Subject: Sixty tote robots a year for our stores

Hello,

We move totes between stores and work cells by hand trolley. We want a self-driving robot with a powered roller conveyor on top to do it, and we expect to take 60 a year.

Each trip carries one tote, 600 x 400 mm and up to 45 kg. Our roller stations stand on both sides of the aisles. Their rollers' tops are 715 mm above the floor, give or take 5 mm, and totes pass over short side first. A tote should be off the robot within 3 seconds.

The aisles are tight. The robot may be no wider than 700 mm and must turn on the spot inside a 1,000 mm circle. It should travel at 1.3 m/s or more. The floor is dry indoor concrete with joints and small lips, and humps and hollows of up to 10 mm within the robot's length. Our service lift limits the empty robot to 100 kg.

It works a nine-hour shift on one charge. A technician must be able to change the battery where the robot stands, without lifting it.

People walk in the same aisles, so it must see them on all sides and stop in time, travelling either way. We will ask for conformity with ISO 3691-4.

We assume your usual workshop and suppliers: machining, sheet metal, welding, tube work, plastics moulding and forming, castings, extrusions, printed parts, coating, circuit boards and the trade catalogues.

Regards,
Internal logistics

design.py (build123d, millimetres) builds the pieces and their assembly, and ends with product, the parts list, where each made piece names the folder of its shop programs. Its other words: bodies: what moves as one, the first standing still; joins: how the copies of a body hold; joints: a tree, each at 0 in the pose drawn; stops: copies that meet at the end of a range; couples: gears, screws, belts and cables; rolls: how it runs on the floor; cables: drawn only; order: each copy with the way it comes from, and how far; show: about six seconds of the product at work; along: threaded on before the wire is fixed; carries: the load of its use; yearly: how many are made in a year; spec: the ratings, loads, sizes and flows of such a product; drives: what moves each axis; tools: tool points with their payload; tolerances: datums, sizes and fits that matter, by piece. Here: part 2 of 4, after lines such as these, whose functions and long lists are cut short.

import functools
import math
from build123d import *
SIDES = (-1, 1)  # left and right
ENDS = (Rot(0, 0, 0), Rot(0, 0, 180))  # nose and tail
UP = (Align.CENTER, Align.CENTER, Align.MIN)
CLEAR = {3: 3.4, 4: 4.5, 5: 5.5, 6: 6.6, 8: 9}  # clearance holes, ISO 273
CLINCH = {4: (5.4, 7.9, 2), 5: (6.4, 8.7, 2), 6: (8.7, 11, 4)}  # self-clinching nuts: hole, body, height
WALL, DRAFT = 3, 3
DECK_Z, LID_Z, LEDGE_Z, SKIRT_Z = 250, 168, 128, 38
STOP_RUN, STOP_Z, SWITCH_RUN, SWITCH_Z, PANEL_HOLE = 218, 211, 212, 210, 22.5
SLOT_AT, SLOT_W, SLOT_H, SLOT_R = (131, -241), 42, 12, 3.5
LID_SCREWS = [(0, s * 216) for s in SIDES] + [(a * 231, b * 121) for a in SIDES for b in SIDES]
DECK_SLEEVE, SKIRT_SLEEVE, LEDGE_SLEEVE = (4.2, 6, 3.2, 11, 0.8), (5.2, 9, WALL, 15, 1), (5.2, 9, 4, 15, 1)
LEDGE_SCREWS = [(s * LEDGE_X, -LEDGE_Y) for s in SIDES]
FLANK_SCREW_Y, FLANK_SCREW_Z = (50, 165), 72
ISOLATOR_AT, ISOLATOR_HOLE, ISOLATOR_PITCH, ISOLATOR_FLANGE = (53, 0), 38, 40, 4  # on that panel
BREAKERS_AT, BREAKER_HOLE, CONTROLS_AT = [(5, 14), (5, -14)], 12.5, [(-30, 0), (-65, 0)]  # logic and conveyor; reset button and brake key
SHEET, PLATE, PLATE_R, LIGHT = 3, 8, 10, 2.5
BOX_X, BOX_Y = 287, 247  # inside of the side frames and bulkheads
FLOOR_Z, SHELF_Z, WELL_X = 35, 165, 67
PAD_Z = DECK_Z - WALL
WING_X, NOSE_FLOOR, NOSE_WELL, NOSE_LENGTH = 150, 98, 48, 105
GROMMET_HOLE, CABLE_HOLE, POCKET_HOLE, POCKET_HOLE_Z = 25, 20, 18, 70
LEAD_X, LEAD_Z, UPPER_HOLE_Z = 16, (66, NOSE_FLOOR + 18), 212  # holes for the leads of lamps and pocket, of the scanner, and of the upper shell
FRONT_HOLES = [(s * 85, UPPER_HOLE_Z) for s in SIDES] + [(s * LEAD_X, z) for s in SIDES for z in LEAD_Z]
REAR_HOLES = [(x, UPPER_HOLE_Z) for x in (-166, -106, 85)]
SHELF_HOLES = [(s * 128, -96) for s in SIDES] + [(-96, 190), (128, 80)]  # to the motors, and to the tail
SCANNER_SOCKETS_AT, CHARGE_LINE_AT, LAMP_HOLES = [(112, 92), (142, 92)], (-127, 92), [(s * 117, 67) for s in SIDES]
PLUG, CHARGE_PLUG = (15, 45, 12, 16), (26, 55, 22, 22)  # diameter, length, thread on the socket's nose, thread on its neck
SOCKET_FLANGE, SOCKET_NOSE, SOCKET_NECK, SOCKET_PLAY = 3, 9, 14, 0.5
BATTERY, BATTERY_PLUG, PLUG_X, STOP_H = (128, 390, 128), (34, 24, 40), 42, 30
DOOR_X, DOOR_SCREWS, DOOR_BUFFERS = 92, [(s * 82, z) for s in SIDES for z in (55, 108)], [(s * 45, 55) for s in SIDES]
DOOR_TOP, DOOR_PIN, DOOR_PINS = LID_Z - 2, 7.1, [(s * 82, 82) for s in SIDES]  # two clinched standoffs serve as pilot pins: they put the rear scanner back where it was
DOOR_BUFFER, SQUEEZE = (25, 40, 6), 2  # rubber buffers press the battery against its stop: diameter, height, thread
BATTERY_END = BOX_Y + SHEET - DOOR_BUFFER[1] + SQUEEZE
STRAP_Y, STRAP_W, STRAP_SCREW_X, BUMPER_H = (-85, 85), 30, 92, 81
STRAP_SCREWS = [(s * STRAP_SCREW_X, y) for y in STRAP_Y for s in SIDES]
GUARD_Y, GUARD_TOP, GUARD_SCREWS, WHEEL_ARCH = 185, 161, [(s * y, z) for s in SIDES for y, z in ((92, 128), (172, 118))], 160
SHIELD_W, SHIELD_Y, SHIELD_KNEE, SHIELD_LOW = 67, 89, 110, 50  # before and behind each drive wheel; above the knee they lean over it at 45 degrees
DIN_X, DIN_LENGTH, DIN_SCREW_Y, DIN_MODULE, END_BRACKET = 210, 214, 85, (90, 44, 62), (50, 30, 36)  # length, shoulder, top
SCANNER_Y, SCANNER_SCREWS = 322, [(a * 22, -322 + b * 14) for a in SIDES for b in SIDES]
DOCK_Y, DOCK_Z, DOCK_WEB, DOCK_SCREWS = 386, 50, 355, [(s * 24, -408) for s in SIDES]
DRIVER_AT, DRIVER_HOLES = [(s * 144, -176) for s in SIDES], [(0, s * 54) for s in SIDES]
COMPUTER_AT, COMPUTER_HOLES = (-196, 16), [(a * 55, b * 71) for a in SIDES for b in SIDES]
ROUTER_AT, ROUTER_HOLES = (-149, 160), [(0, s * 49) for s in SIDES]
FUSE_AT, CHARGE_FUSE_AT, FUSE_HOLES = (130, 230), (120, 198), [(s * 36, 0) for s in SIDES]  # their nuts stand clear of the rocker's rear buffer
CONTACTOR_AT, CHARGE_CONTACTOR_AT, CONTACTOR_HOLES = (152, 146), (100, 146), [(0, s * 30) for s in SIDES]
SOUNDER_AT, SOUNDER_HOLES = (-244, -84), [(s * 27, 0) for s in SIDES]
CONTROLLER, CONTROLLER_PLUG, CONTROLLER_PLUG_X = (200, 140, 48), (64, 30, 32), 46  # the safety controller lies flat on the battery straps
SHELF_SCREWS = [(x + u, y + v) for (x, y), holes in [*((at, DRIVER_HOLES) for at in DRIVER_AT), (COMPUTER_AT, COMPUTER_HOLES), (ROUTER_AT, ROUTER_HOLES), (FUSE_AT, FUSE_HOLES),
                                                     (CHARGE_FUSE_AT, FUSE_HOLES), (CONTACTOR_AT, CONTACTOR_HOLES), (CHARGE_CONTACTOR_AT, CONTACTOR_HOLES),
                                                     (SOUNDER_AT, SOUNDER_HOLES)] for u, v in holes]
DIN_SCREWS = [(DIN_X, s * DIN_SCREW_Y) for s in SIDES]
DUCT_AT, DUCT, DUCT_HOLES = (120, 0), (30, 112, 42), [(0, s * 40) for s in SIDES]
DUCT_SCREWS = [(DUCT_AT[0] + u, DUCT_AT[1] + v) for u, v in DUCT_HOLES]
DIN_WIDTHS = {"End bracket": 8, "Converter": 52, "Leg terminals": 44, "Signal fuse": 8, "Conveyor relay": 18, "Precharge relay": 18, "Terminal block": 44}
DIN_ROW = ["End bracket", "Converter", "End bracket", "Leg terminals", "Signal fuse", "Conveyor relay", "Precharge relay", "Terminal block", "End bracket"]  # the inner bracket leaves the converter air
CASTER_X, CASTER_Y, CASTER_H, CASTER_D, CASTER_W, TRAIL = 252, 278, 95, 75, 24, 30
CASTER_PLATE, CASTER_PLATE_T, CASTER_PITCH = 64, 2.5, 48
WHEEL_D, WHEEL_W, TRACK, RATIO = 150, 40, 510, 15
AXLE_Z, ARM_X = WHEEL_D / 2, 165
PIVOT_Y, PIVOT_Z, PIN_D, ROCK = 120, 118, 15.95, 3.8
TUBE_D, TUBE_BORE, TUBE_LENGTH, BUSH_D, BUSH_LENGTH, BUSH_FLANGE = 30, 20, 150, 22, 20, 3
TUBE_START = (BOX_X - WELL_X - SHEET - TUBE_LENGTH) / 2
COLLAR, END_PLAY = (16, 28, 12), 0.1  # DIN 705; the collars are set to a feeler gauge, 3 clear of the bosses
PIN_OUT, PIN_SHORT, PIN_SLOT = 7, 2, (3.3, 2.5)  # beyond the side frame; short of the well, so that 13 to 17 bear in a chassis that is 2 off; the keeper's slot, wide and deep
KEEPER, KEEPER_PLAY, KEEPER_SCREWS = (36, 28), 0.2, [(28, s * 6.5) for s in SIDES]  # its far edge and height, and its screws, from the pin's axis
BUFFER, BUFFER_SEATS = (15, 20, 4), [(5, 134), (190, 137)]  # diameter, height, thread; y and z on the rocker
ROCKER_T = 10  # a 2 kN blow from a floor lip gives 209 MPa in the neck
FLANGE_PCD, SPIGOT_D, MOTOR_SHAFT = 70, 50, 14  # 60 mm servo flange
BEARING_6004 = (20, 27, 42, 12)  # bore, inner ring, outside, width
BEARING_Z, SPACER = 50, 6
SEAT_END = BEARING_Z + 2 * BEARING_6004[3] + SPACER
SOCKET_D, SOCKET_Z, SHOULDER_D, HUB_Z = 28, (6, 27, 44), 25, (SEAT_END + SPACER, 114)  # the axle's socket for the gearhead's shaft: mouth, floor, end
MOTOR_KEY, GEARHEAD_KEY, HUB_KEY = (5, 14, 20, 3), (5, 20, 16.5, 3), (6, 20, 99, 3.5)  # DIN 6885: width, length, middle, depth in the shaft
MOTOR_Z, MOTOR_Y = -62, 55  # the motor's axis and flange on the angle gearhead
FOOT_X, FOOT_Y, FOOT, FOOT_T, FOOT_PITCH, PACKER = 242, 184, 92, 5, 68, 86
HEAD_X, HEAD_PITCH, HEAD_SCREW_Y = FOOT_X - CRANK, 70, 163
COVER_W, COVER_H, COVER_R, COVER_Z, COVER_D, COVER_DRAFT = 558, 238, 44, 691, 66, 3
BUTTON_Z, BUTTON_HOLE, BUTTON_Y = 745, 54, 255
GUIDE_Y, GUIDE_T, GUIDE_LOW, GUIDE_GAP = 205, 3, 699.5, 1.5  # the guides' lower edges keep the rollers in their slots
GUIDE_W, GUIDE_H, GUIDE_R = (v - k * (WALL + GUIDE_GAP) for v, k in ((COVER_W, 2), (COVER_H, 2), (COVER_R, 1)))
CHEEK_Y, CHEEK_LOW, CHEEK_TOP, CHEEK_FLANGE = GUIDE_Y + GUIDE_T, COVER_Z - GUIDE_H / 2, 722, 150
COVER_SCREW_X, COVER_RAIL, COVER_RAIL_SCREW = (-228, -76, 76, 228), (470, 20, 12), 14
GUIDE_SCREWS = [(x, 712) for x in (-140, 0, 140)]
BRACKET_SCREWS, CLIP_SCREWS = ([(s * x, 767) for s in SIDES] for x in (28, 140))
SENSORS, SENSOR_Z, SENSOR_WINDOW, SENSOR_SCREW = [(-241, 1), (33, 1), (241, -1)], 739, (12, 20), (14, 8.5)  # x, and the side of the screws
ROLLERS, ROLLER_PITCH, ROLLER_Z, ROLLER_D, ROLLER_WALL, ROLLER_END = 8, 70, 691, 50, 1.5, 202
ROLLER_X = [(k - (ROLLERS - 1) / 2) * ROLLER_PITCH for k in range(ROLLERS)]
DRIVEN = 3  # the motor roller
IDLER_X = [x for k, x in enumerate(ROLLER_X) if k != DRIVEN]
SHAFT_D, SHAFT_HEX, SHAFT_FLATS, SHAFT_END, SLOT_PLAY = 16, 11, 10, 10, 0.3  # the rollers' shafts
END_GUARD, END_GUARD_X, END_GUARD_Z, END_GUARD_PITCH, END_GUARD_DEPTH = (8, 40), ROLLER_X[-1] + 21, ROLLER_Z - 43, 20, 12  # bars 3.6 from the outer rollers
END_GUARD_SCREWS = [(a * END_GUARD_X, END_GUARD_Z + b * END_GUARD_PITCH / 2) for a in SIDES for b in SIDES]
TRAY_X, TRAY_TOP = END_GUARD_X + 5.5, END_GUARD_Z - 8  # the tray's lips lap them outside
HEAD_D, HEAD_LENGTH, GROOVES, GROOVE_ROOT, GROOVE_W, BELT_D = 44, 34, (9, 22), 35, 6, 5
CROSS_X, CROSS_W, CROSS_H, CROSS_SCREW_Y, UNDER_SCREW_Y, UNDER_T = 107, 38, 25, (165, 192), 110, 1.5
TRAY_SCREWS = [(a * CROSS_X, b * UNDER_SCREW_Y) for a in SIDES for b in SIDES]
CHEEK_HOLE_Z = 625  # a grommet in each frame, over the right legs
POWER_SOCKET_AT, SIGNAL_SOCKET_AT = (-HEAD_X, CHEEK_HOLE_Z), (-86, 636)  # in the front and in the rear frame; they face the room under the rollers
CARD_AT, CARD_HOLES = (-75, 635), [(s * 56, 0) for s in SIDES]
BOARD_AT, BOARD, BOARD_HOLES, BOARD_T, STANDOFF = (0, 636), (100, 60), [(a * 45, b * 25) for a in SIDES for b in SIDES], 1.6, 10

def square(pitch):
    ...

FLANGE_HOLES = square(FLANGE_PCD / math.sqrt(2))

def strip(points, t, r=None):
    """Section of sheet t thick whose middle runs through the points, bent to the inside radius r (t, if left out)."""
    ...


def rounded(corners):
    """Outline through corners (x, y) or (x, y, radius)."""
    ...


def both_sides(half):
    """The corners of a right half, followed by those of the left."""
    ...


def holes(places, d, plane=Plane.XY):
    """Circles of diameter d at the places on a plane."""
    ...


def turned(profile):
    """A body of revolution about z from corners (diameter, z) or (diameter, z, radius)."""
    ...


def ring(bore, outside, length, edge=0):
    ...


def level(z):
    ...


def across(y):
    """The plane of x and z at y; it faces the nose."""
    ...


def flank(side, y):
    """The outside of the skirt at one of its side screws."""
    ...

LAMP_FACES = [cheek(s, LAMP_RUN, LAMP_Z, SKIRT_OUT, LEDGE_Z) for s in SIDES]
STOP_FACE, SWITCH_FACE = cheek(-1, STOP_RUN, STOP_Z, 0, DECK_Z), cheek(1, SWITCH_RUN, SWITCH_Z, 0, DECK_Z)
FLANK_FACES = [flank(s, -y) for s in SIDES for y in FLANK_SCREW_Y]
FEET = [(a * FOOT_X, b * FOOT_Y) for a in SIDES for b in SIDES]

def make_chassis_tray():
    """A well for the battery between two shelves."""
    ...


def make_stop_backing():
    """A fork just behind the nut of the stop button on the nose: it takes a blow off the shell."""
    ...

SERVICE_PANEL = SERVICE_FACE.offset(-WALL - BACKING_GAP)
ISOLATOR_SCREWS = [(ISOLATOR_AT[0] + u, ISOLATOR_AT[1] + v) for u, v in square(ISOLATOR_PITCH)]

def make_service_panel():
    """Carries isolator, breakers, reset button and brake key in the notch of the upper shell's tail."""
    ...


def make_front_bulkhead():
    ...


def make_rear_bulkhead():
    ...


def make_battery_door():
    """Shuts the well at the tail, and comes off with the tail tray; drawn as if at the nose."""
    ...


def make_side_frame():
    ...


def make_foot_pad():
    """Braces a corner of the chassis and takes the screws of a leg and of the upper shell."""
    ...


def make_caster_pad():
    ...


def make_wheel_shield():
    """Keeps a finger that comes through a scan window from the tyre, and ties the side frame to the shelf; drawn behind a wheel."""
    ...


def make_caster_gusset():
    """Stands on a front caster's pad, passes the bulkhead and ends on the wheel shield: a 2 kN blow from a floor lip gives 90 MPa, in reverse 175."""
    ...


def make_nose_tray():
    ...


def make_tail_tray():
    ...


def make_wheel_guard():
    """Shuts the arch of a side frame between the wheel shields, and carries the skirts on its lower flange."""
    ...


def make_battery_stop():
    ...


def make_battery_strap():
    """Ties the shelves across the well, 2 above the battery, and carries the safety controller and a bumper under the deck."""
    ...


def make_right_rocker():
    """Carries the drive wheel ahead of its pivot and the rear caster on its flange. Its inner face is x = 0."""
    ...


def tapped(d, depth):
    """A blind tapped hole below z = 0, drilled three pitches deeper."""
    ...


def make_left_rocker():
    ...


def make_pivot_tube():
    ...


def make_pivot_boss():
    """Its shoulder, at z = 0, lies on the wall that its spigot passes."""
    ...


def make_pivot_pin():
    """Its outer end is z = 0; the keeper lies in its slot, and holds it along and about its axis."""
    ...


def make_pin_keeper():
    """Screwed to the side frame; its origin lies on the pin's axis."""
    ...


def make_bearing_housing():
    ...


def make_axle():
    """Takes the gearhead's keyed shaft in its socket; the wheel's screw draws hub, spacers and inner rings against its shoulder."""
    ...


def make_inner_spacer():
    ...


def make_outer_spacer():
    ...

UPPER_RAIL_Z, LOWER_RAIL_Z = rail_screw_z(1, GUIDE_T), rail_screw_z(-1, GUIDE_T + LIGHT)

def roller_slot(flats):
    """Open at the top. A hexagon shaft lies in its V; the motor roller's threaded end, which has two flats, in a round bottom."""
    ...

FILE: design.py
def conveyor_frame(front):
    span, edge, knee = HEAD_X + 50, GUIDE_W / 2 - 0.5, CHEEK_LOW + 2 * LIGHT + 1
    with BuildPart() as frame:
        with BuildSketch(across(-CHEEK_Y)):
            add(rounded(both_sides([(edge, knee, GUIDE_R), (edge, CHEEK_TOP, 3)])))
            for k, x in enumerate(ROLLER_X):
                with Locations((x, ROLLER_Z)):
                    add(roller_slot(front and k == DRIVEN), mode=Mode.SUBTRACT)
            with Locations(*END_GUARD_SCREWS):
                Circle(CLEAR[4] / 2, mode=Mode.SUBTRACT)
            with Locations(*GUIDE_SCREWS):
                Circle(CLINCH[4][0] / 2, mode=Mode.SUBTRACT)
            with Locations(*[(x, LOWER_RAIL_Z) for x in COVER_SCREW_X]):
                Circle(CLEAR[5] / 2, mode=Mode.SUBTRACT)
            with Locations((HEAD_X if front else -HEAD_X, CHEEK_HOLE_Z)):
                Circle(GROMMET_HOLE / 2, mode=Mode.SUBTRACT)
            with Locations(POWER_SOCKET_AT if front else SIGNAL_SOCKET_AT):
                Circle((PLUG[3] + SOCKET_PLAY) / 2, mode=Mode.SUBTRACT)
            with Locations(CARD_AT if front else BOARD_AT):
                with Locations(*(CARD_HOLES if front else BOARD_HOLES)):
                    Circle((CLINCH[4][0] if front else 4.2) / 2, mode=Mode.SUBTRACT)
        extrude(amount=LIGHT)
        with BuildSketch(Plane.YZ):
            add(strip([(-CHEEK_Y - LIGHT / 2, knee), (-CHEEK_Y - LIGHT / 2, CHEEK_LOW + LIGHT / 2), (-CHEEK_FLANGE, CHEEK_LOW + LIGHT / 2)], LIGHT))
        extrude(amount=span, both=True)
        with BuildSketch(level(CHEEK_LOW)):
            with Locations(*[(s * HEAD_X, -FOOT_Y) for s in SIDES]):
                Circle(CABLE_HOLE / 2)
            with Locations(*[(a * HEAD_X + b * HEAD_PITCH / 2, -HEAD_SCREW_Y) for a in SIDES for b in SIDES]):
                Circle(10 / 2)
            with Locations(*[(s * CROSS_X, -y) for s in SIDES for y in CROSS_SCREW_Y]):
                Circle(7 / 2)
        extrude(amount=LIGHT, mode=Mode.SUBTRACT)
    return frame.part


def make_front_conveyor_frame():
    return conveyor_frame(True)


def make_rear_conveyor_frame():
    return conveyor_frame(False)


def guide_plate(sensors):
    with BuildPart() as guide:
        with BuildSketch(across(-GUIDE_Y)):
            add(rounded(both_sides([(GUIDE_W / 2, GUIDE_LOW, 2), (GUIDE_W / 2, COVER_Z + GUIDE_H / 2, GUIDE_R)])))
            with Locations(*[(x, UPPER_RAIL_Z) for x in COVER_SCREW_X]):
                Circle(CLEAR[5] / 2, mode=Mode.SUBTRACT)
            with Locations(*GUIDE_SCREWS, *BRACKET_SCREWS, *(CLIP_SCREWS if sensors else [])):
                Circle(CLEAR[4] / 2, mode=Mode.SUBTRACT)
            for x, side in sensors:
                with Locations((-x, SENSOR_Z)):
                    RectangleRounded(*SENSOR_WINDOW, 1.5, mode=Mode.SUBTRACT)
                    with Locations(*[(-side * SENSOR_SCREW[0], s * SENSOR_SCREW[1]) for s in SIDES]):
                        Circle(CLEAR[3] / 2, mode=Mode.SUBTRACT)
        extrude(amount=GUIDE_T)
    return guide.part


def make_front_guide():
    return guide_plate([])


def make_rear_guide():
    return guide_plate(SENSORS)


def make_button_bracket():
    back, top, front = -CHEEK_Y - LIGHT / 2, BUTTON_Z + 37, -BUTTON_Y + LIGHT / 2
    with BuildPart() as bracket:
        with BuildSketch(Plane.YZ):
            add(strip([(back, BUTTON_Z + 14), (back, top), (front, top), (front, BUTTON_Z - 32)], LIGHT))
        extrude(amount=BRACKET_SCREWS[1][0] + 10, both=True)
        extrude(holes(BRACKET_SCREWS, CLINCH[4][0], across(-CHEEK_Y)), LIGHT, mode=Mode.SUBTRACT)
        extrude(holes([(0, BUTTON_Z)], PANEL_HOLE, across(-BUTTON_Y)), -LIGHT, mode=Mode.SUBTRACT)
    return bracket.part


def make_cross_member():
    half = [((CROSS_W - LIGHT) / 2, LIGHT / 2), ((CROSS_W - LIGHT) / 2, CROSS_H)]
    with BuildPart() as member:
        with BuildSketch(Plane.XZ):
            add(strip(both_sides(half)[2:] + half, LIGHT))
        extrude(amount=CHEEK_Y - 6, both=True)
        with Locations(*[(0, s * y) for s in SIDES for y in CROSS_SCREW_Y]):
            Hole(CLINCH[6][0] / 2)
        with Locations(*[(0, s * UNDER_SCREW_Y) for s in SIDES]):
            Hole(CLINCH[4][0] / 2)
    return member.part


def make_under_tray():
    half = [(TRAY_X, -UNDER_T / 2), (TRAY_X, TRAY_TOP - CHEEK_LOW - LIGHT)]
    with BuildPart() as tray:
        with BuildSketch(Plane.XZ):
            add(strip(both_sides(half)[2:] + half, UNDER_T))
        extrude(amount=CHEEK_FLANGE - 2, both=True)
        fillet(tray.edges().filter_by(Axis.X).group_by(Axis.Z)[-1], 8)
        with Locations(*TRAY_SCREWS):
            Hole(5 / 2)
    return tray.part


def make_end_guard():  # keeps fingers out of the nip of an outer roller
    with BuildPart() as guard:
        with BuildSketch(Plane.XZ):
            Rectangle(*END_GUARD)
        extrude(amount=CHEEK_Y, both=True)
        with Locations(*[Pos(0, a * CHEEK_Y, b * END_GUARD_PITCH / 2) * Rot(-90 * a, 0, 0) for a in SIDES for b in SIDES]):
            add(tapped(4, END_GUARD_DEPTH), mode=Mode.SUBTRACT)
    return guard.part


# ---------------------------------------------------------------- standard parts
@functools.cache
def make_screw(d, length, cap=False):
    """ISO 7380 button head, or ISO 4762 cap head."""
    wide, high, key = ({4: (7, 4, 3), 5: (8.5, 5, 4)} if cap else {3: (5.7, 1.65, 2), 4: (7.6, 2.2, 2.5), 5: (9.5, 2.75, 3), 6: (10.5, 3.3, 4), 8: (14, 4.4, 5)})[d]
    with BuildPart() as screw:
        with BuildSketch(Plane.XZ):
            with BuildLine():
                Polyline((wide / 2, (0.9 if cap else 0.15) * high), (wide / 2, 0), (d / 2, 0), (d / 2, 0.5 - length), (d / 2 - 0.5, -length), (0, -length),
                         (0, high), (0.45 * wide if cap else 0.65 * key, high))
                RadiusArc((0.45 * wide if cap else 0.65 * key, high), (wide / 2, (0.9 if cap else 0.15) * high), 0.55 * wide)
            make_face()
        revolve(axis=Axis.Z)
        with BuildSketch(level(high)):
            RegularPolygon(key / 2, 6, major_radius=False)
        extrude(amount=-0.6 * high, mode=Mode.SUBTRACT)
    return screw.part


def make_nut(d, flats, high):
    with BuildPart() as nut:
        with BuildSketch():
            RegularPolygon(flats / 2, 6, major_radius=False)
            Circle(d / 2, mode=Mode.SUBTRACT)
        extrude(amount=high)
    return nut.part


@functools.cache
def make_clinch_nut(d):
    hole, body, high = CLINCH[d]
    return turned([(d, -0.9), (hole, -0.9), (hole, 0), (body, 0), (body, high), (d, high)])


def make_sleeve(bore, outside, length, flange, t):
    """It stands on the steel at z = -WALL."""
    under = length - WALL
    return turned([(bore, -WALL), (outside, -WALL), (outside, under), (flange, under), (flange, under + t), (bore, under + t)])


def make_deck_bumper():
    return turned([(0, 0), (6, 0), (6, BUMPER_H - 12), (18, BUMPER_H - 12), (16, BUMPER_H, 2), (0, BUMPER_H)])


def make_cable_duct():
    wide, long, high = DUCT
    with BuildPart() as duct:
        with BuildSketch(Plane.XZ):
            Polygon(*both_sides([(wide / 2, 0), (wide / 2, high), (6, high), (6, high - 1.5), (wide / 2 - 1.5, high - 1.5), (wide / 2 - 1.5, 1.5)]), align=None)
        extrude(amount=long / 2, both=True)
        with Locations((0, 0, high)):
            with GridLocations(0, 14, 1, 7):
                Box(wide, 5, 2 * high - 16, mode=Mode.SUBTRACT)
        with Locations(*DUCT_HOLES):
            Hole(CLEAR[4] / 2)
    return duct.part


def make_insert():
    return turned([(4, -6), (5, -6), (5, 0), (4, 0)])


def make_inner_ring(bearing):
    return ring(bearing[0], bearing[1], bearing[3])


def make_outer_ring(bearing):
    return ring(bearing[1] + 0.6, bearing[2], bearing[3], 0.3)


def make_circlip(bore, outside, t):
    with BuildPart() as clip:
        add(ring(bore, outside, t))
        with Locations((0, outside / 2)):
            Box(outside / 8, outside / 2, 3 * t, mode=Mode.SUBTRACT)
    return clip.part


def make_key(key):
    with BuildPart() as body:
        with BuildSketch(Plane.YZ):
            SlotOverall(key[1], key[0], rotation=90)
        extrude(amount=key[0])
    return body.part


def make_pivot_bush():
    return turned([(16, -BUSH_FLANGE), (28, -BUSH_FLANGE), (28, 0), (BUSH_D + 0.04, 0), (BUSH_D + 0.04, BUSH_LENGTH - BUSH_FLANGE - 0.5),
                   (BUSH_D - 1, BUSH_LENGTH - BUSH_FLANGE), (16, BUSH_LENGTH - BUSH_FLANGE)])


def make_pivot_collar():
    with BuildPart() as collar:
        add(ring(*COLLAR, 0.5))
        extrude(holes([(0, COLLAR[2] / 2)], 6, Plane.YZ), COLLAR[1], mode=Mode.SUBTRACT)
    return collar.part


def make_set_screw():
    """ISO 4026 M6 x 8."""
    with BuildPart() as screw:
        add(turned([(0, -8), (4, -8), (6, -7), (6, 0), (0, 0)]))
        with BuildSketch():
            RegularPolygon(3 / 2, 6, major_radius=False)
        extrude(amount=-3.5, mode=Mode.SUBTRACT)
    return screw.part


def make_buffer(d, high, stud):
    return turned([(0, -2 * stud), (stud, -2 * stud), (stud, 0), (d, 0), (d, high), (0, high)])


def make_grommet(t, hole=GROMMET_HOLE):
    lip, bore = hole + 2.4, hole - 6
    return turned([(bore, -2, 1), (lip, -2, 1), (lip, 0), (hole, 0), (hole, t), (lip, t), (lip, t + 2, 1), (bore, t + 2, 1)])


def make_cable_bush():
    length, grip, stem = PLATE + WALL + FOOT_T + 1, CABLE_HOLE + 0.06, CABLE_HOLE - 2
    return turned([(16, 1.5, 1), (24, 1.5), (24, 0), (grip, 0), (grip, -LIGHT), (stem, -LIGHT - 0.5), (stem, 0.5 - length), (stem - 1, -length), (16, -length)])  # the 15 mm plug of a leg's lead passes


def make_belt():
    r = (GROOVE_ROOT + BELT_D) / 2
    with BuildPart() as belt:
        with BuildSketch(mode=Mode.PRIVATE) as loop:
            SlotCenterToCenter(ROLLER_PITCH, 2 * r)
        path = loop.sketch.wire()
        with BuildSketch(Plane(path @ 0, z_dir=path % 0)):
            Circle(BELT_D / 2)
        sweep(path=path)
    return belt.part


def make_slot_plug():
    with BuildPart() as plug:
        with BuildSketch():
            RectangleRounded(SLOT_W + 3, SLOT_H + 3, 2)
        extrude(amount=1)
        with BuildSketch():
            RectangleRounded(SLOT_W - 0.4, SLOT_H - 0.4, SLOT_R)
        extrude(amount=-WALL - 2.5)
        with BuildSketch(Plane.YZ):
            Polygon(*both_sides([(SLOT_H / 2 - 0.2, -WALL - 2.5), (SLOT_H / 2 + 0.5, -WALL - 0.1)]), align=None)
        extrude(amount=8, both=True)
        with BuildSketch():
            RectangleRounded(SLOT_W - 2.4, SLOT_H - 2.4, SLOT_R - 1)
            with Locations((-9, 0), (9, 0)):
                Rectangle(2, SLOT_H + 2)  # slits free the two catches
        extrude(amount=-WALL - 2.5, mode=Mode.SUBTRACT)
    return plug.part


def make_tie_mount():
    with BuildPart() as mount:
        Box(12, 20, 10, align=UP)
        Hole(4 / 2)
        with Locations((0, 6.5, 7)):
            Box(12, 3, 2, mode=Mode.SUBTRACT)
    return mount.part


# ---------------------------------------------------------------- bought units
def make_caster_plate():
    with BuildPart() as plate:
        with BuildSketch():
            RectangleRounded(CASTER_PLATE, CASTER_PLATE, 8)
            with Locations(*square(CASTER_PITCH)):
                Circle(7 / 2, mode=Mode.SUBTRACT)
        extrude(amount=-CASTER_PLATE_T)
        add(turned([(0, -17), (26, -17), (26, -14.1), (12, -14.1), (12, -6), (48, -6), (48, -2), (0, -2)]))
    return plate.part


def make_caster_fork():
    axle_z, inside = CASTER_D / 2 - CASTER_H, CASTER_W / 2 + 2.5
    with BuildPart() as fork:
        add(turned([(12.1, -14), (44, -14), (50, -10), (50, -6.1), (12.1, -6.1)]))
        with BuildSketch(Plane.YZ.offset(inside), Plane.YZ.offset(-inside - 2.5)):
            add(rounded([(14, -12), (-20, -12), (-TRAIL - 11, axle_z + 8, 20), (-TRAIL - 11, axle_z - 11, 9), (-TRAIL + 8, axle_z - 11, 9), (14, -28, 10)]))
        extrude(amount=2.5)
        with BuildSketch(Plane.YZ):
            with Locations((-TRAIL, axle_z)):
                Circle(8 / 2)
        extrude(amount=inside + 9, both=True)
        with BuildSketch(Plane.YZ.offset(inside + 2.5), Plane.YZ.offset(-inside - 7)):
            with Locations((-TRAIL, axle_z)):
                RegularPolygon(5, 6, major_radius=False)
        extrude(amount=4.5)
    return fork.part


def make_caster_wheel():
    half = [(8.1, CASTER_W / 2 + 2.3), (18, CASTER_W / 2 + 2.3), (18, 7), (54, 7), (56, CASTER_W / 2), (CASTER_D, CASTER_W / 2, 8)]
    return turned([(c[0], -c[1], *c[2:]) for c in half] + half[::-1])


def keyway(d, key, length):
    """The slot of a hub on a shaft of diameter d, from z = 0."""
    width, _, _, depth = key
    with BuildPart() as slot:
        Box(d / 2 - depth + width + 0.3, width + 0.03, length, align=(Align.MIN, Align.CENTER, Align.MIN))
    return slot.part


WHEEL_Z = TRACK / 2 - ARM_X


def make_wheel_centre():
    a, b = WHEEL_Z - WHEEL_W / 2, WHEEL_Z + WHEEL_W / 2
    with BuildPart() as centre:
        add(turned([(20, HUB_Z[0]), (44, HUB_Z[0]), (44, 90, 3), (114, 90, 3), (114, a), (126, a), (126, b), (114, b), (114, 98, 3), (44, 98, 3), (44, HUB_Z[1]), (20, HUB_Z[1])]))
        with Locations((0, 0, HUB_Z[0])):
            add(keyway(20, HUB_KEY, HUB_Z[1] - HUB_Z[0]), mode=Mode.SUBTRACT)
        with PolarLocations(39, 6):
            Hole(9)
    return centre.part


def make_wheel_tyre():
    return turned([(126, -WHEEL_W / 2), (WHEEL_D, -WHEEL_W / 2, 4), (WHEEL_D, WHEEL_W / 2, 4), (126, WHEEL_W / 2)])


MOTOR_FACE = Pos(0, -MOTOR_Y, MOTOR_Z) * Rot(-90, 0, 0)  # on the gearhead; z runs along the motor's shaft


def make_gearhead_case():
    with BuildPart() as case:
        with BuildSketch():
            RectangleRounded(60, 60, 5)
        extrude(amount=-12)
        add(turned([(0, MOTOR_Z), (58, MOTOR_Z), (58, 0), (SPIGOT_D - 0.03, 0), (SPIGOT_D - 0.03, 3), (0, 3)]))
        with BuildSketch(level(MOTOR_Z)):
            RectangleRounded(60, 60, 5)
        extrude(amount=30, both=True)
        with BuildSketch(Plane(MOTOR_FACE)):
            RectangleRounded(60, 60, 5)
            with Locations(*FLANGE_HOLES):
                Circle(4 / 2, mode=Mode.SUBTRACT)
        extrude(amount=12)
        with Locations(MOTOR_FACE):
            Cylinder(28, MOTOR_Y - 20, align=UP)
            Cylinder(SPIGOT_D / 2, 3.5, align=UP, mode=Mode.SUBTRACT)
            add(turned([(0, 0), (24.1, 0), (24.1, 11.9), (32.1, 11.9), (32.1, 20.1), (24.1, 20.1), (24.1, MOTOR_Y + 2), (0, MOTOR_Y + 2)]), mode=Mode.SUBTRACT)
        add(turned([(0, -52), (16.1, -52), (16.1, -30.1), (44.2, -30.1), (44.2, -13.9), (17.1, -13.9), (17.1, 3), (0, 3)]), mode=Mode.SUBTRACT)
        extrude(holes(FLANGE_HOLES, 5), -12, mode=Mode.SUBTRACT)
    return case.part


def make_gearhead_output():
    with BuildPart() as output:
        add(turned([(0, -49.8), (16, -49.8), (16, -30), (44, -30), (44, -14), (17, -14), (17, 5), (MOTOR_SHAFT - 0.02, 5), (MOTOR_SHAFT - 0.02, 27.5), (MOTOR_SHAFT - 1, 28), (0, 28)]))
        with Locations((MOTOR_SHAFT / 2 - GEARHEAD_KEY[3], 0, GEARHEAD_KEY[2])):
            add(make_key(GEARHEAD_KEY))
    return output.part


def make_gearhead_input():
    with BuildPart() as pinion:
        add(turned([(MOTOR_SHAFT, 5), (24, 5), (24, 12), (32, 12), (32, 20), (24, 20), (24, MOTOR_Y + 1.9), (0, MOTOR_Y + 1.9), (0, 32), (MOTOR_SHAFT, 32)]))
        add(keyway(MOTOR_SHAFT, MOTOR_KEY, 32), mode=Mode.SUBTRACT)
    return pinion.part


def motor_section():
    with BuildSketch() as section:
        Rectangle(60, 60)
        with Locations(*square(60)):
            RectangleRounded(22, 22, 5, mode=Mode.SUBTRACT)
    return section.sketch


def make_motor_stator():
    with BuildPart() as stator:
        with BuildSketch():
            RectangleRounded(60, 60, 5)
            with Locations(*FLANGE_HOLES):
                Circle(CLEAR[4] / 2, mode=Mode.SUBTRACT)
        extrude(amount=-7)
        extrude(motor_section(), -72)
        Cylinder(SPIGOT_D / 2 - 0.015, 3, align=UP)
        add(turned([(0, -72), (12.1, -72), (12.1, -60.1), (33, -60.1), (33, -13.9), (15.1, -13.9), (15.1, 3), (0, 3)]), mode=Mode.SUBTRACT)
    return stator.part


def make_motor_rotor():
    with BuildPart() as rotor:
        add(turned([(0, -122), (12, -122), (12, -60), (32, -60), (32, -14), (15, -14), (15, 3), (MOTOR_SHAFT - 0.02, 3), (MOTOR_SHAFT - 0.02, 29.5), (MOTOR_SHAFT - 1, 30), (0, 30)]))
        with Locations((MOTOR_SHAFT / 2 - MOTOR_KEY[3], 0, MOTOR_KEY[2])):
            add(make_key(MOTOR_KEY))
    return rotor.part


def make_motor_brake():
    with BuildPart() as brake:
        with BuildSketch(level(-72)):
            add(motor_section())
            Circle(12.1 / 2, mode=Mode.SUBTRACT)
        extrude(amount=-34)
        with Locations((-36, 0, -90)):
            Box(12, 20, 22)  # keyed socket for phases and brake
    return brake.part


def make_motor_encoder():
    with BuildPart() as encoder:
        add(turned([(0, -132), (54, -132, 4), (54, -106), (12.1, -106), (12.1, -124), (0, -124)]))
        with Locations((-27, 0, -121)):
            Box(12, 30, 16)  # two keyed sockets, for the driver and for the safety controller
    return encoder.part


def make_roller_shell():
    """The tube of an idler or of the motor roller; its grooved head ends at z = 0."""
    length, bore, inside = 2 * ROLLER_END, SHAFT_D + 0.1, ROLLER_D - 2 * ROLLER_WALL
    with BuildPart() as shell:
        add(turned([(HEAD_D - 1, 0), (HEAD_D, -0.5), (HEAD_D, -HEAD_LENGTH), (ROLLER_D, -HEAD_LENGTH), (ROLLER_D, -length), (bore, -length), (bore, 16 - length),
                    (inside, 16 - length), (inside, -50), (bore, -50), (bore, 0)]))
        with BuildSketch(Plane.XZ):
            with Locations(*[(GROOVE_ROOT / 2 + GROOVE_W, -z) for z in GROOVES]):
                SlotOverall(2 * GROOVE_W, GROOVE_W)
        revolve(axis=Axis.Z, mode=Mode.SUBTRACT)
    return shell.part


def hexagon_end(side):
    with BuildPart() as end:
        with BuildSketch(level(side * (CHEEK_Y - 1))):
            RegularPolygon(SHAFT_HEX / 2, 6, major_radius=False, rotation=30)
        extrude(amount=side * (SHAFT_END + 1))
    return end.part


def roller_journal(side, shoulder):
    """Corners of a shaft's end from the inside outward: a collar behind the bearing, and the journal."""
    inner = ROLLER_END - (50.1 if side > 0 else 16.1)
    return [(24, side * (inner - 6)), (24, side * inner), (SHAFT_D, side * inner), (SHAFT_D, side * shoulder), (0, side * shoulder)]


def make_idler_shaft():
    """z = 0 is the conveyor's middle."""
    front, rear = (roller_journal(s, CHEEK_Y - 0.5) for s in SIDES)
    with BuildPart() as shaft:
        add(turned(front[::-1] + [(SHAFT_HEX, front[0][1]), (SHAFT_HEX, rear[0][1])] + rear))
        add([hexagon_end(s) for s in SIDES])
    return shaft.part


def make_motor_roller_core():
    """Fixed shafts with motor, brake and planetary stage; z = 0 is the conveyor's middle."""
    start, rear = -ROLLER_END + 16.1, roller_journal(1, CHEEK_Y - 0.5)
    with BuildPart() as core:
        add(turned([(0, -CHEEK_Y - 14), (12, -CHEEK_Y - 14), (12, -CHEEK_Y), (SHAFT_D, -CHEEK_Y), (SHAFT_D, start), (44, start), (44, -140), (40, -140), (40, -130), (45, -130),
                    (45, -20), (42, -20), (42, 40), (SHAFT_D, 40), (SHAFT_D, rear[0][1]), *rear]))
        add(hexagon_end(1))
        with Locations(*[(s * (SHAFT_FLATS / 2 + 2), 0, -CHEEK_Y - 7) for s in SIDES]):
            Box(4, 14, 14, mode=Mode.SUBTRACT)
    return core.part


def make_stop_body():
    return turned([(0, -38), (20, -38), (20, -16), (22, -16), (22, 0), (30, 0), (30, 14, 1), (14.1, 14), (14.1, 8), (18.1, 8), (18.1, -1), (0, -1)])


def make_stop_head():
    return turned([(0, 3), (18, 3), (18, 8), (14, 8), (14, 18), (30, 18), (30, 24), (39, 24, 1), (39, 39, 5), (20, 42, 20), (0, 42)])


def make_stop_ring():
    return turned([(PANEL_HOLE, 0), (62, 0), (62, 3, 1), (57, 3), (54, 1), (PANEL_HOLE, 1)])


def make_push_button_head():
    return turned([(0, 3), (18, 3), (18, 8), (14, 8), (14, 18), (24, 18), (24, 21, 1), (0, 21)])


def make_switch_body():
    return turned([(0, -38), (20, -38), (20, -16), (22, -16), (22, 0), (30, 0), (30, 7, 2), (14.1, 7), (14.1, 3.1), (18.1, 3.1), (18.1, -1.1), (0, -1.1)])


def make_switch_knob():
    with BuildPart() as knob:
        add(turned([(0, -1), (18, -1), (18, 3), (14, 3), (14, 7.2), (25, 7.2), (25, 11, 1.5), (0, 11)]))
        with BuildSketch(level(9)):
            SlotOverall(33, 7, rotation=72)
        extrude(amount=12)
        fillet(knob.faces().sort_by(Axis.Z)[-1].edges(), 2)
    return knob.part


def make_key_barrel():
    """Flush with its bezel; the key is out."""
    with BuildPart() as barrel:
        add(turned([(0, -1), (18, -1), (18, 3), (14, 3), (14, 7), (0, 7)]))
        with Locations((0, 0, 7)):
            Box(2, 8, 12, mode=Mode.SUBTRACT)
    return barrel.part


def make_isolator():
    with BuildPart() as isolator:
        with BuildSketch():
            RectangleRounded(ISOLATOR_PITCH + 12, ISOLATOR_PITCH + 12, 5)
            with Locations(*square(ISOLATOR_PITCH)):
                Circle(CLEAR[4] / 2, mode=Mode.SUBTRACT)
        extrude(amount=ISOLATOR_FLANGE)
        add(turned([(0, -40), (ISOLATOR_HOLE - 0.5, -40, 2), (ISOLATOR_HOLE - 0.5, 0), (44, 0), (44, 10, 2), (0, 10)]))
        add(turned([(0, -1.1), (18.1, -1.1), (18.1, 3.1), (14.1, 3.1), (14.1, 10), (0, 10)]), mode=Mode.SUBTRACT)
    return isolator.part


def make_isolator_handle():
    with BuildPart() as handle:
        add(turned([(0, -1), (18, -1), (18, 3), (14, 3), (14, 10.2), (38, 10.2), (38, 14, 1.5), (0, 14)]))
        with BuildSketch(level(12)):
            SlotOverall(44, 10, rotation=90)
        extrude(amount=18)
        fillet(handle.faces().sort_by(Axis.Z)[-1].edges(), 2)
        extrude(holes([(8, 22)], 7, Plane.YZ), 6, both=True, mode=Mode.SUBTRACT)  # for a padlock
    return handle.part


def make_circuit_breaker():
    """Its shoulder, at z = 0, lies behind the panel."""
    with BuildPart() as breaker:
        with BuildSketch():
            RectangleRounded(30, 16, 2)
        extrude(amount=-36)
        add(turned([(0, 0), (12, 0), (12, 12), (7, 12), (7, 17, 1), (0, 17)]))
    return breaker.part


def make_panel_socket(size):
    """Keyed; its flange lies on the panel at z = 0."""
    d, _, nose, neck = size
    top, flange = SOCKET_FLANGE + SOCKET_NOSE, neck + (4 if d < 20 else 8)
    return turned([(0, -SOCKET_NECK), (neck, -SOCKET_NECK), (neck, 0), (flange, 0), (flange, SOCKET_FLANGE), (nose, SOCKET_FLANGE), (nose, top - 0.5), (nose - 1, top), (0, top)])


def make_plug(size):
    """Overmoulded, with a screw ring; drawn in place on its socket."""
    d, length, nose, _ = size
    mouth, floor, end = SOCKET_FLANGE + 1, SOCKET_FLANGE + SOCKET_NOSE, SOCKET_FLANGE + 1 + length
    return turned([(0, floor), (nose, floor), (nose, mouth), (d, mouth), (d, mouth + 13), (d - 3, mouth + 13), (d - 3, mouth + 15), (d, mouth + 15), (d, end - 14),
                   (0.7 * d, end), (0, end)])


def make_antenna():
    return turned([(0, -16), (16, -16), (16, 0), (46, 0), (71, 0.5), (71, 4, 1.5), (62, 8, 1.5), (53, 8), (53, 14), (60, 14, 1), (59, 22, 3), (0, 22)])


def make_scanner():
    with BuildPart() as scanner:
        with BuildSketch():
            RectangleRounded(80, 80, 10)
        extrude(amount=32)
        add(turned([(0, 32), (58, 32), (72, 70), (76, 70), (76, 84, 4), (0, 84)]))  # the scan plane lies 50 above the base
        with Locations(*[(s * LEAD_X, 40, LEAD_Z[1] - NOSE_FLOOR) for s in SIDES]):
            Cylinder(7, 8, rotation=(90, 0, 0))  # M12 sockets: supply and OSSD, Ethernet
        extrude(holes([(x, y + SCANNER_Y) for x, y in SCANNER_SCREWS], 5), 9, mode=Mode.SUBTRACT)
    return scanner.part


def pocket_base():
    with BuildPart() as base:
        with BuildSketch():
            RectangleRounded(58, 52, 3)
            with Locations(*[(x, y + DOCK_Y) for x, y in DOCK_SCREWS]):
                Circle(CLEAR[3] / 2, mode=Mode.SUBTRACT)
        extrude(amount=4)
    return base.part


def make_docking_sensor():
    with BuildPart() as sensor:
        add(pocket_base())
        add(turned([(0, 4), (52, 4), (52, 16), (48, 17), (48, 30), (52, 31), (52, 39, 2), (0, 39)]))
    return sensor.part


def make_charge_socket():
    with BuildPart() as socket:
        add(pocket_base())
        with Locations((0, 1, 4)):
            Box(38, 50, 28, align=UP)
        with Locations((-9, -24, 15), (9, -24, 15)):
            Box(10, 40, 10, mode=Mode.SUBTRACT)
        extrude(holes([(x, 26) for x in (-9, -3, 3, 9)], 3, across(-24)), -12, mode=Mode.SUBTRACT)  # pilot contacts
    return socket.part


def make_tote_sensor():
    """Its window stands in the guide; z points into the cover."""
    with BuildPart() as sensor:
        with Locations((6, 0, 0)):
            Box(26, 26, 10, align=UP)
        with BuildSketch():
            RectangleRounded(SENSOR_WINDOW[0] - 0.6, SENSOR_WINDOW[1] - 0.6, 1.5)
        extrude(amount=-GUIDE_T)
        with Locations(*[(SENSOR_SCREW[0], s * SENSOR_SCREW[1]) for s in SIDES]):
            Hole(3 / 2)
    return sensor.part


def make_battery():
    """Its rear face is y = 0."""
    wide, long, high = BATTERY
    with BuildPart() as battery:
        Box(wide, long, high, align=(Align.CENTER, Align.MAX, Align.MIN))
        fillet(battery.edges(), 4)
        with BuildSketch(Plane.YZ):
            Polygon((0, 38), (0, 62), (-8, 62), (-8, 78), (-28, 78), (-28, 38), align=None)  # grip
        extrude(amount=45, both=True, mode=Mode.SUBTRACT)
        with Locations((PLUG_X, 0, high - 6)):
            Box(*BATTERY_PLUG, align=(Align.CENTER, Align.MIN, Align.MAX))  # its socket, with the angled plug in it
    return battery.part


def eared_unit(size, foot, screws, fins=0):
    """A case on a mounting plate 3 thick."""
    with BuildPart() as unit:
        with BuildSketch():
            RectangleRounded(*foot, 3)
            with Locations(*screws):
                Circle(CLEAR[4] / 2, mode=Mode.SUBTRACT)
        extrude(amount=3)
        with BuildSketch():
            RectangleRounded(*size[:2], 3)
        extrude(amount=size[2])
        if fins:
            with Locations((0, 0, size[2])):
                with GridLocations(size[0] / (fins + 1), 0, fins, 1):
                    Box(size[0] / (fins + 1) - 3, size[1], 16, mode=Mode.SUBTRACT)
    return unit.part

def make_wheel_driver():
    with BuildPart() as driver:
        add(eared_unit((70, 96, 36), (70, 118), DRIVER_HOLES, 7))
        with Locations((0, -35), (0, 35)):
            Box(64, 26, 36, align=UP)  # keyed sockets: supply and control in front, motor and encoder behind
    return driver.part


def make_safety_controller():
    """A flat case on two feet, which share the straps' screws."""
    with BuildPart() as controller:
        with BuildSketch():
            with Locations(*[(s * STRAP_SCREW_X, 0) for s in SIDES]):
                RectangleRounded(18, 2 * STRAP_Y[1] + 18, 4)
            with Locations(*STRAP_SCREWS):
                Circle(CLEAR[5] / 2, mode=Mode.SUBTRACT)
        extrude(amount=3)
        with BuildSketch():
            RectangleRounded(*CONTROLLER[:2], 8)
        extrude(amount=CONTROLLER[2])
        with Locations(*[(a * CONTROLLER_PLUG_X, b * (CONTROLLER[1] + CONTROLLER_PLUG[1]) / 2, CONTROLLER[2] / 2) for a in SIDES for b in SIDES]):
            Box(*CONTROLLER_PLUG)  # four keyed sockets, with their plugs
    return controller.part


def make_computer():
    return eared_unit((150, 128, 52), (150, 154), COMPUTER_HOLES, 14)


def make_router():
    return eared_unit((70, 84, 28), (40, 110), ROUTER_HOLES)


def make_fuse_holder():
    return eared_unit((60, 28, 26), (84, 20), FUSE_HOLES)


def make_contactor():
    return eared_unit((46, 46, 50), (24, 72), CONTACTOR_HOLES)


def make_sounder():
    with BuildPart() as sounder:
        add(eared_unit((28, 28, 10), (66, 16), SOUNDER_HOLES))
        add(turned([(0, 0), (42, 0), (42, 24, 3), (8, 24), (8, 18), (0, 18)]))
    return sounder.part


def make_roller_card():
    return eared_unit((98, 50, 22), (124, 30), CARD_HOLES)


def make_din_rail():
    with BuildPart() as rail:  # IEC 60715, 35 x 7.5
        with BuildSketch(Plane.XZ):
            Polygon(*both_sides([(13.5, 0), (13.5, 6.5), (17.5, 6.5), (17.5, 7.5), (12.5, 7.5), (12.5, 1)]), align=None)
        extrude(amount=DIN_LENGTH / 2, both=True)
        with Locations(*[(0, s * DIN_SCREW_Y) for s in SIDES]):
            Hole(CLEAR[4] / 2)
    return rail.part


def make_din_module(name, size=DIN_MODULE):
    """Wires enter by its two end faces."""
    long, shoulder, top = size
    with BuildPart() as module:
        with BuildSketch(Plane.XZ):
            Polygon(*both_sides([(17.55, 7.5), (17.55, 6.45), (17, 6.45), (17.55, 4), (long / 2, 4), (long / 2, shoulder), (long / 4, shoulder), (long / 4, top)]), align=None)
        extrude(amount=DIN_WIDTHS[name] / 2, both=True)
    return module.part


def din_places(name):
    """The modules stand side by side in the middle of the rail."""
    widths = [DIN_WIDTHS[module] for module in DIN_ROW]
    return [Pos(DIN_X, sum(widths[:k]) + (widths[k] - sum(widths)) / 2, SHELF_Z) for k, module in enumerate(DIN_ROW) if module == name]


# ---------------------------------------------------------------- places
FLIP, TO_NOSE, TO_TAIL = Rot(180, 0, 0), Rot(90, 0, 0), Rot(-90, 0, 0)
DRIVES = [Pos(s * ARM_X, 0, AXLE_Z) * Rot(0, 90 * s, 0) for s in SIDES]
MOTORS = [Pos(s * (ARM_X + MOTOR_Z), -MOTOR_Y, AXLE_Z) * TO_TAIL * Rot(0, 0, 90 + 90 * s) for s in SIDES]  # sockets outward
PIVOTS = [Pos(s * (WELL_X + SHEET), PIVOT_Y, PIVOT_Z) * Rot(0, 90 * s, 0) for s in SIDES]
CASTER_AT = [(a * CASTER_X, b * CASTER_Y) for b in SIDES for a in SIDES]
LEGS = [Pos(x, y, DECK_Z + FOOT_T) * Rot(0, 0, 180 * (x < 0)) for x, y in FEET]
LAMPS = [end * face.location * Pos(0, 0, -WALL) for end in ENDS for face in LAMP_FACES]
IDLERS = [Pos(x, 0, ROLLER_Z) * TO_TAIL for x in IDLER_X]
MOTOR_ROLLER = Pos(ROLLER_X[DRIVEN], 0, ROLLER_Z) * TO_TAIL
BUTTONS = [STOP_FACE.location * Pos(0, 0, 1), *[end * Pos(0, -BUTTON_Y, BUTTON_Z) * TO_NOSE for end in ENDS]]
COVER_RAILS = [end * Pos(0, -y, z) * TO_NOSE * Rot(0, 0, turn) for end in ENDS for y, z, turn in ((CHEEK_Y, UPPER_RAIL_Z, 0), (CHEEK_Y + LIGHT, LOWER_RAIL_Z, 180))]
SENSOR_PLACES = [Pos(x, CHEEK_Y, SENSOR_Z) * TO_TAIL * Rot(0, 0, 90 - 90 * side) for x, side in SENSORS]
CARD = Pos(CARD_AT[0], -CHEEK_Y - LIGHT, CARD_AT[1]) * TO_NOSE
BOARD_SEAT = ENDS[1] * Pos(BOARD_AT[0], -CHEEK_Y, BOARD_AT[1]) * TO_NOSE
SERVICE = SERVICE_PANEL.location
ISOLATOR = SERVICE * Pos(*ISOLATOR_AT)
BREAKERS = [SERVICE * Pos(*at, -SHEET) for at in BREAKERS_AT]
RESET_BUTTON, BRAKE_KEY = (SERVICE * Pos(*at) for at in CONTROLS_AT)
CROSS_SCREWS = [(a * CROSS_X, b * y) for a in SIDES for b in SIDES for y in CROSS_SCREW_Y]
FOOT_SCREWS = [(x + u, y + v) for x, y in FEET for u, v in square(FOOT_PITCH)]
HEAD_SCREWS = [(a * HEAD_X + c * HEAD_PITCH / 2, b * HEAD_SCREW_Y) for a in SIDES for b in SIDES for c in SIDES]


def put(places, piece):
    return [place * piece for place in places]


def on(z, points, turn=Rot()):
    return [Pos(x, y, z) * turn for x, y in points]


def each(outer, inner):
    return [a * b for a in outer for b in inner]


def up(*heights):
    return [Pos(0, 0, z) for z in heights]


SKIRT_SCREWS, LEDGE_PLACES = each(ENDS, [face.location for face in FLANK_FACES]), each(ENDS, on(LEDGE_Z, LEDGE_SCREWS))
DECK_SEAT = PAD_Z + DECK_SLEEVE[2] + DECK_SLEEVE[4]
GUARD_PLACES = [Pos(s * BOX_X, y, z) * Rot(0, 90 * s, 0) for s in SIDES for y, z in GUARD_SCREWS]
KEEPER_PLACES = [Pos(s * BOX_X, PIVOT_Y + y, PIVOT_Z + z) * Rot(0, 90 * s, 0) for s in SIDES for y, z in KEEPER_SCREWS]
COLLARS = [pivot * Pos(0, 0, z) * Rot(0, 0, 90 - 90 * s) for pivot, s in zip(PIVOTS, SIDES)  # their screws point up from below
           for z in (TUBE_START - BUSH_FLANGE - END_PLAY - COLLAR[2], TUBE_START + TUBE_LENGTH + BUSH_FLANGE + END_PLAY)]


def at_tail(y, points, turn):
    """Places on the rear bulkhead or the battery door, from points as seen at the nose."""
    return [ENDS[1] * Pos(x, -y, z) * turn for x, z in points]


SCANNER_SOCKET, ETHERNET_SOCKET, CHARGE_LINE = at_tail(BOX_Y + SHEET, [*SCANNER_SOCKETS_AT, CHARGE_LINE_AT], TO_NOSE)
POWER_SOCKET, SIGNAL_SOCKET = (end * Pos(x, -CHEEK_Y, z) * TO_TAIL for end, (x, z) in zip(ENDS, (POWER_SOCKET_AT, SIGNAL_SOCKET_AT)))


if __name__ == "__main__":
    assembly = Compound(children=[
        Pos() * make_chassis_tray(),  # Chassis tray-1
        *put(on(SHELF_Z - SHEET, SHELF_SCREWS + DIN_SCREWS + DUCT_SCREWS, FLIP), make_clinch_nut(4)),  # Shelf nut
        *put(on(SHELF_Z - SHEET, STRAP_SCREWS, FLIP), make_clinch_nut(5)),  # Strap nut
        Pos(0, -BOX_Y) * make_front_bulkhead(),  # Front bulkhead-1
        ENDS[1] * Pos(0, -BOX_Y) * make_rear_bulkhead(),  # Rear bulkhead-1
        *put(at_tail(BOX_Y, DOOR_SCREWS, TO_TAIL), make_clinch_nut(6)),  # Door nut
        *put(at_tail(BOX_Y, DOOR_PINS, TO_NOSE), ring(4, DOOR_PIN, STANDOFF)),  # Pilot pin
        *put([Pos(s * (BOX_X + SHEET / 2), 0) for s in SIDES], make_side_frame()),  # Side frame
        *put(on(PAD_Z - SHEET, LID_SCREWS[:2], FLIP), make_clinch_nut(4)),  # Deck nut
        *put(each(GUARD_PLACES, [FLIP]), make_clinch_nut(5)),  # Guard nut
        *put(each(KEEPER_PLACES, [FLIP]), make_clinch_nut(5)),  # Keeper nut
        *put(each(PIVOTS, [Pos(), Pos(0, 0, BOX_X - WELL_X - SHEET) * FLIP]), make_pivot_boss()),  # Pivot boss
        *put([Pos(s * (BOX_X - SHIELD_W / 2), 0) * end for s in SIDES for end in ENDS[::-1]], make_wheel_shield()),  # Wheel shield
        Pos() * make_stop_backing(),  # Stop backing-1
        Pos() * make_service_panel(),  # Service panel-1
        *put(each([SERVICE], on(-SHEET, ISOLATOR_SCREWS, FLIP)), make_clinch_nut(4)),  # Isolator nut
        *put([Pos(x, y, PAD_Z - PLATE / 2) * Rot(180 * (y < 0), 180 * (x < 0), 0) for x, y in FEET], make_foot_pad()),  # Foot pad
        *put([Pos(s * CASTER_X, -CASTER_Y, CASTER_H + PLATE / 2) * Rot(180, 180 * (s < 0), 0) for s in SIDES], make_caster_pad()),  # Caster pad
        *put([Pos(s * CASTER_X, 0) for s in SIDES], make_caster_gusset()),  # Caster gusset
        Pos() * make_nose_tray(),  # Nose tray-1
        ENDS[1] * make_tail_tray(),  # Tail tray-1
        *put(each(ENDS, on(LEDGE_Z - WALL - SHEET, LEDGE_SCREWS, FLIP)), make_clinch_nut(5)),  # Ledge nut
        *put(LEDGE_PLACES, make_sleeve(*LEDGE_SLEEVE)),  # Ledge sleeve
        *put(each(LEDGE_PLACES, up(LEDGE_SLEEVE[2] + LEDGE_SLEEVE[4] - WALL)), make_screw(5, 12)),  # Ledge screw, nylon patch
        *put(ENDS[::-1], make_wheel_guard()),  # Wheel guard
        *put(each(ENDS[::-1], [flank(1, s * y).offset(-WALL - LIGHT).location * FLIP for s in SIDES for y in FLANK_SCREW_Y]), make_clinch_nut(5)),  # Flank nut
        *put(each(GUARD_PLACES, up(SHEET + LIGHT)), make_screw(5, 10)),  # Guard screw, thread lock
        Pos(0, BATTERY_END - BATTERY[1] - SHEET / 2, FLOOR_Z) * make_battery_stop(),  # Battery stop-1
        *put([Pos(x, -BOX_Y, z) * TO_NOSE for x, z in FRONT_HOLES] + at_tail(BOX_Y, REAR_HOLES, TO_NOSE) + on(SHELF_Z - SHEET, SHELF_HOLES), make_grommet(SHEET)),  # Chassis grommet
        *put(at_tail(BOX_Y, LAMP_HOLES, TO_NOSE), make_grommet(SHEET, POCKET_HOLE)),  # Lamp grommet
        *put(on(CASTER_H, CASTER_AT), make_caster_plate()),  # Caster plate
        *put(on(CASTER_H, CASTER_AT), make_caster_fork()),  # Caster fork
        *put([Pos(x, y - TRAIL, CASTER_D / 2) * Rot(0, 90, 0) for x, y in CASTER_AT], make_caster_wheel()),  # Caster wheel
        *put(each(on(CASTER_H, CASTER_AT), on(-CASTER_PLATE_T, square(CASTER_PITCH), FLIP)), make_screw(6, 10)),  # Caster screw, thread lock
        Pos(-ARM_X, 0) * make_left_rocker(),  # Left rocker-1
        Pos(ARM_X, 0) * make_right_rocker(),  # Right rocker-1
        *put(each(PIVOTS, up(TUBE_START)), make_pivot_tube()),  # Pivot tube
        *put(each(PIVOTS, [Pos(0, 0, TUBE_START), Pos(0, 0, TUBE_START + TUBE_LENGTH) * FLIP]), make_pivot_bush()),  # Pivot bush
        *put(COLLARS, make_pivot_collar()),  # Pivot collar
        *put(each(COLLARS, [Pos(PIN_D / 2 + 8, 0, COLLAR[2] / 2) * Rot(0, 90, 0)]), make_set_screw()),  # Collar screw, thread lock
        *put(each(PIVOTS, up(BOX_X - WELL_X + PIN_OUT)), make_pivot_pin()),  # Pivot pin
        *put([Pos(s * (BOX_X + 1.5 * SHEET), PIVOT_Y, PIVOT_Z) for s in SIDES], make_pin_keeper()),  # Pin keeper
        *put(each(KEEPER_PLACES, up(2 * SHEET)), make_screw(5, 10)),  # Keeper screw, thread lock
        *put([Pos(s * (ARM_X + ROCKER_T / 2), y, z) for s in SIDES for y, z in BUFFER_SEATS], make_buffer(*BUFFER)),  # Rubber buffer
        *put(DRIVES, make_bearing_housing()),  # Bearing housing
        *put(each(DRIVES, on(2 * PLATE, FLANGE_HOLES)), make_screw(5, 25, True)),  # Housing screw, thread lock
        *put(each(DRIVES, up(BEARING_Z, SEAT_END - BEARING_6004[3])), make_outer_ring(BEARING_6004)),  # Axle bearing outer
        *put(each(DRIVES, up(BEARING_Z, SEAT_END - BEARING_6004[3])), make_inner_ring(BEARING_6004)),  # Axle bearing inner
        *put(each(DRIVES, up(BEARING_Z + BEARING_6004[3])), make_outer_spacer()),  # Outer spacer
        *put(each(DRIVES, up(BEARING_Z + BEARING_6004[3], SEAT_END)), make_inner_spacer()),  # Inner spacer
        *put(each(DRIVES, up(BEARING_Z - 1.8)), make_circlip(36.5, 44.5, 1.75)),  # Housing circlip
        *put(DRIVES, make_axle()),  # Axle
        *put(each(DRIVES, [Pos(BEARING_6004[0] / 2 - HUB_KEY[3], 0, HUB_KEY[2])]), make_key(HUB_KEY)),  # Wheel key
        *put(DRIVES, make_wheel_centre()),  # Wheel centre
        *put(each(DRIVES, up(WHEEL_Z)), make_wheel_tyre()),  # Wheel tyre
        *put(each(DRIVES, up(HUB_Z[1])), ring(8.4, 30, 2.5)),  # Wheel washer
        *put(each(DRIVES, up(HUB_Z[1] + 2.5)), make_screw(8, 16)),  # Wheel screw, thread lock
        *put(DRIVES, make_gearhead_case()),  # Gearhead case
        *put(DRIVES, make_gearhead_output()),  # Gearhead output
        *put(MOTORS, make_gearhead_input()),  # Gearhead input
        *put(MOTORS, make_motor_stator()),  # Motor stator
        *put(MOTORS, make_motor_rotor()),  # Motor rotor
        *put(MOTORS, make_motor_brake()),  # Motor brake
        *put(MOTORS, make_motor_encoder()),  # Motor encoder
        *put(each(MOTORS, on(-7, FLANGE_HOLES, FLIP)), make_screw(4, 16, True)),  # Motor screw, thread lock
        Pos(0, BATTERY_END, FLOOR_Z) * make_battery(),  # Battery-1
        ENDS[1] * make_battery_door(),  # Battery door-1
        *put(at_tail(BOX_Y + 2 * SHEET, DOOR_BUFFERS, TO_NOSE), make_clinch_nut(6)),  # Buffer nut
        *put(at_tail(BOX_Y + SHEET, DOOR_BUFFERS, TO_TAIL), make_buffer(*DOOR_BUFFER)),  # Door buffer
        *put(at_tail(BOX_Y + 2 * SHEET, DOOR_SCREWS, TO_NOSE), make_screw(6, 12)),  # Door screw, nylon patch
        *put(on(SHELF_Z, [(0, y) for y in STRAP_Y]), make_battery_strap()),  # Battery strap
        *put(on(SHELF_Z + LIGHT, [(0, y) for y in STRAP_Y]), make_clinch_nut(6)),  # Bumper nut
        *put(on(SHELF_Z + LIGHT + CLINCH[6][2], [(0, y) for y in STRAP_Y]), make_nut(6, 10, 3.2)),  # Bumper lock nut
        *put(on(PAD_Z - 0.5 - BUMPER_H, [(0, y) for y in STRAP_Y]), make_deck_bumper()),  # Deck bumper
        Pos(0, 0, SHELF_Z + LIGHT) * make_safety_controller(),  # Safety controller-1
        *put(on(SHELF_Z + LIGHT + 3, STRAP_SCREWS), make_screw(5, 12)),  # Strap screw, thread lock
        *put(on(SHELF_Z, DRIVER_AT), make_wheel_driver()),  # Wheel driver
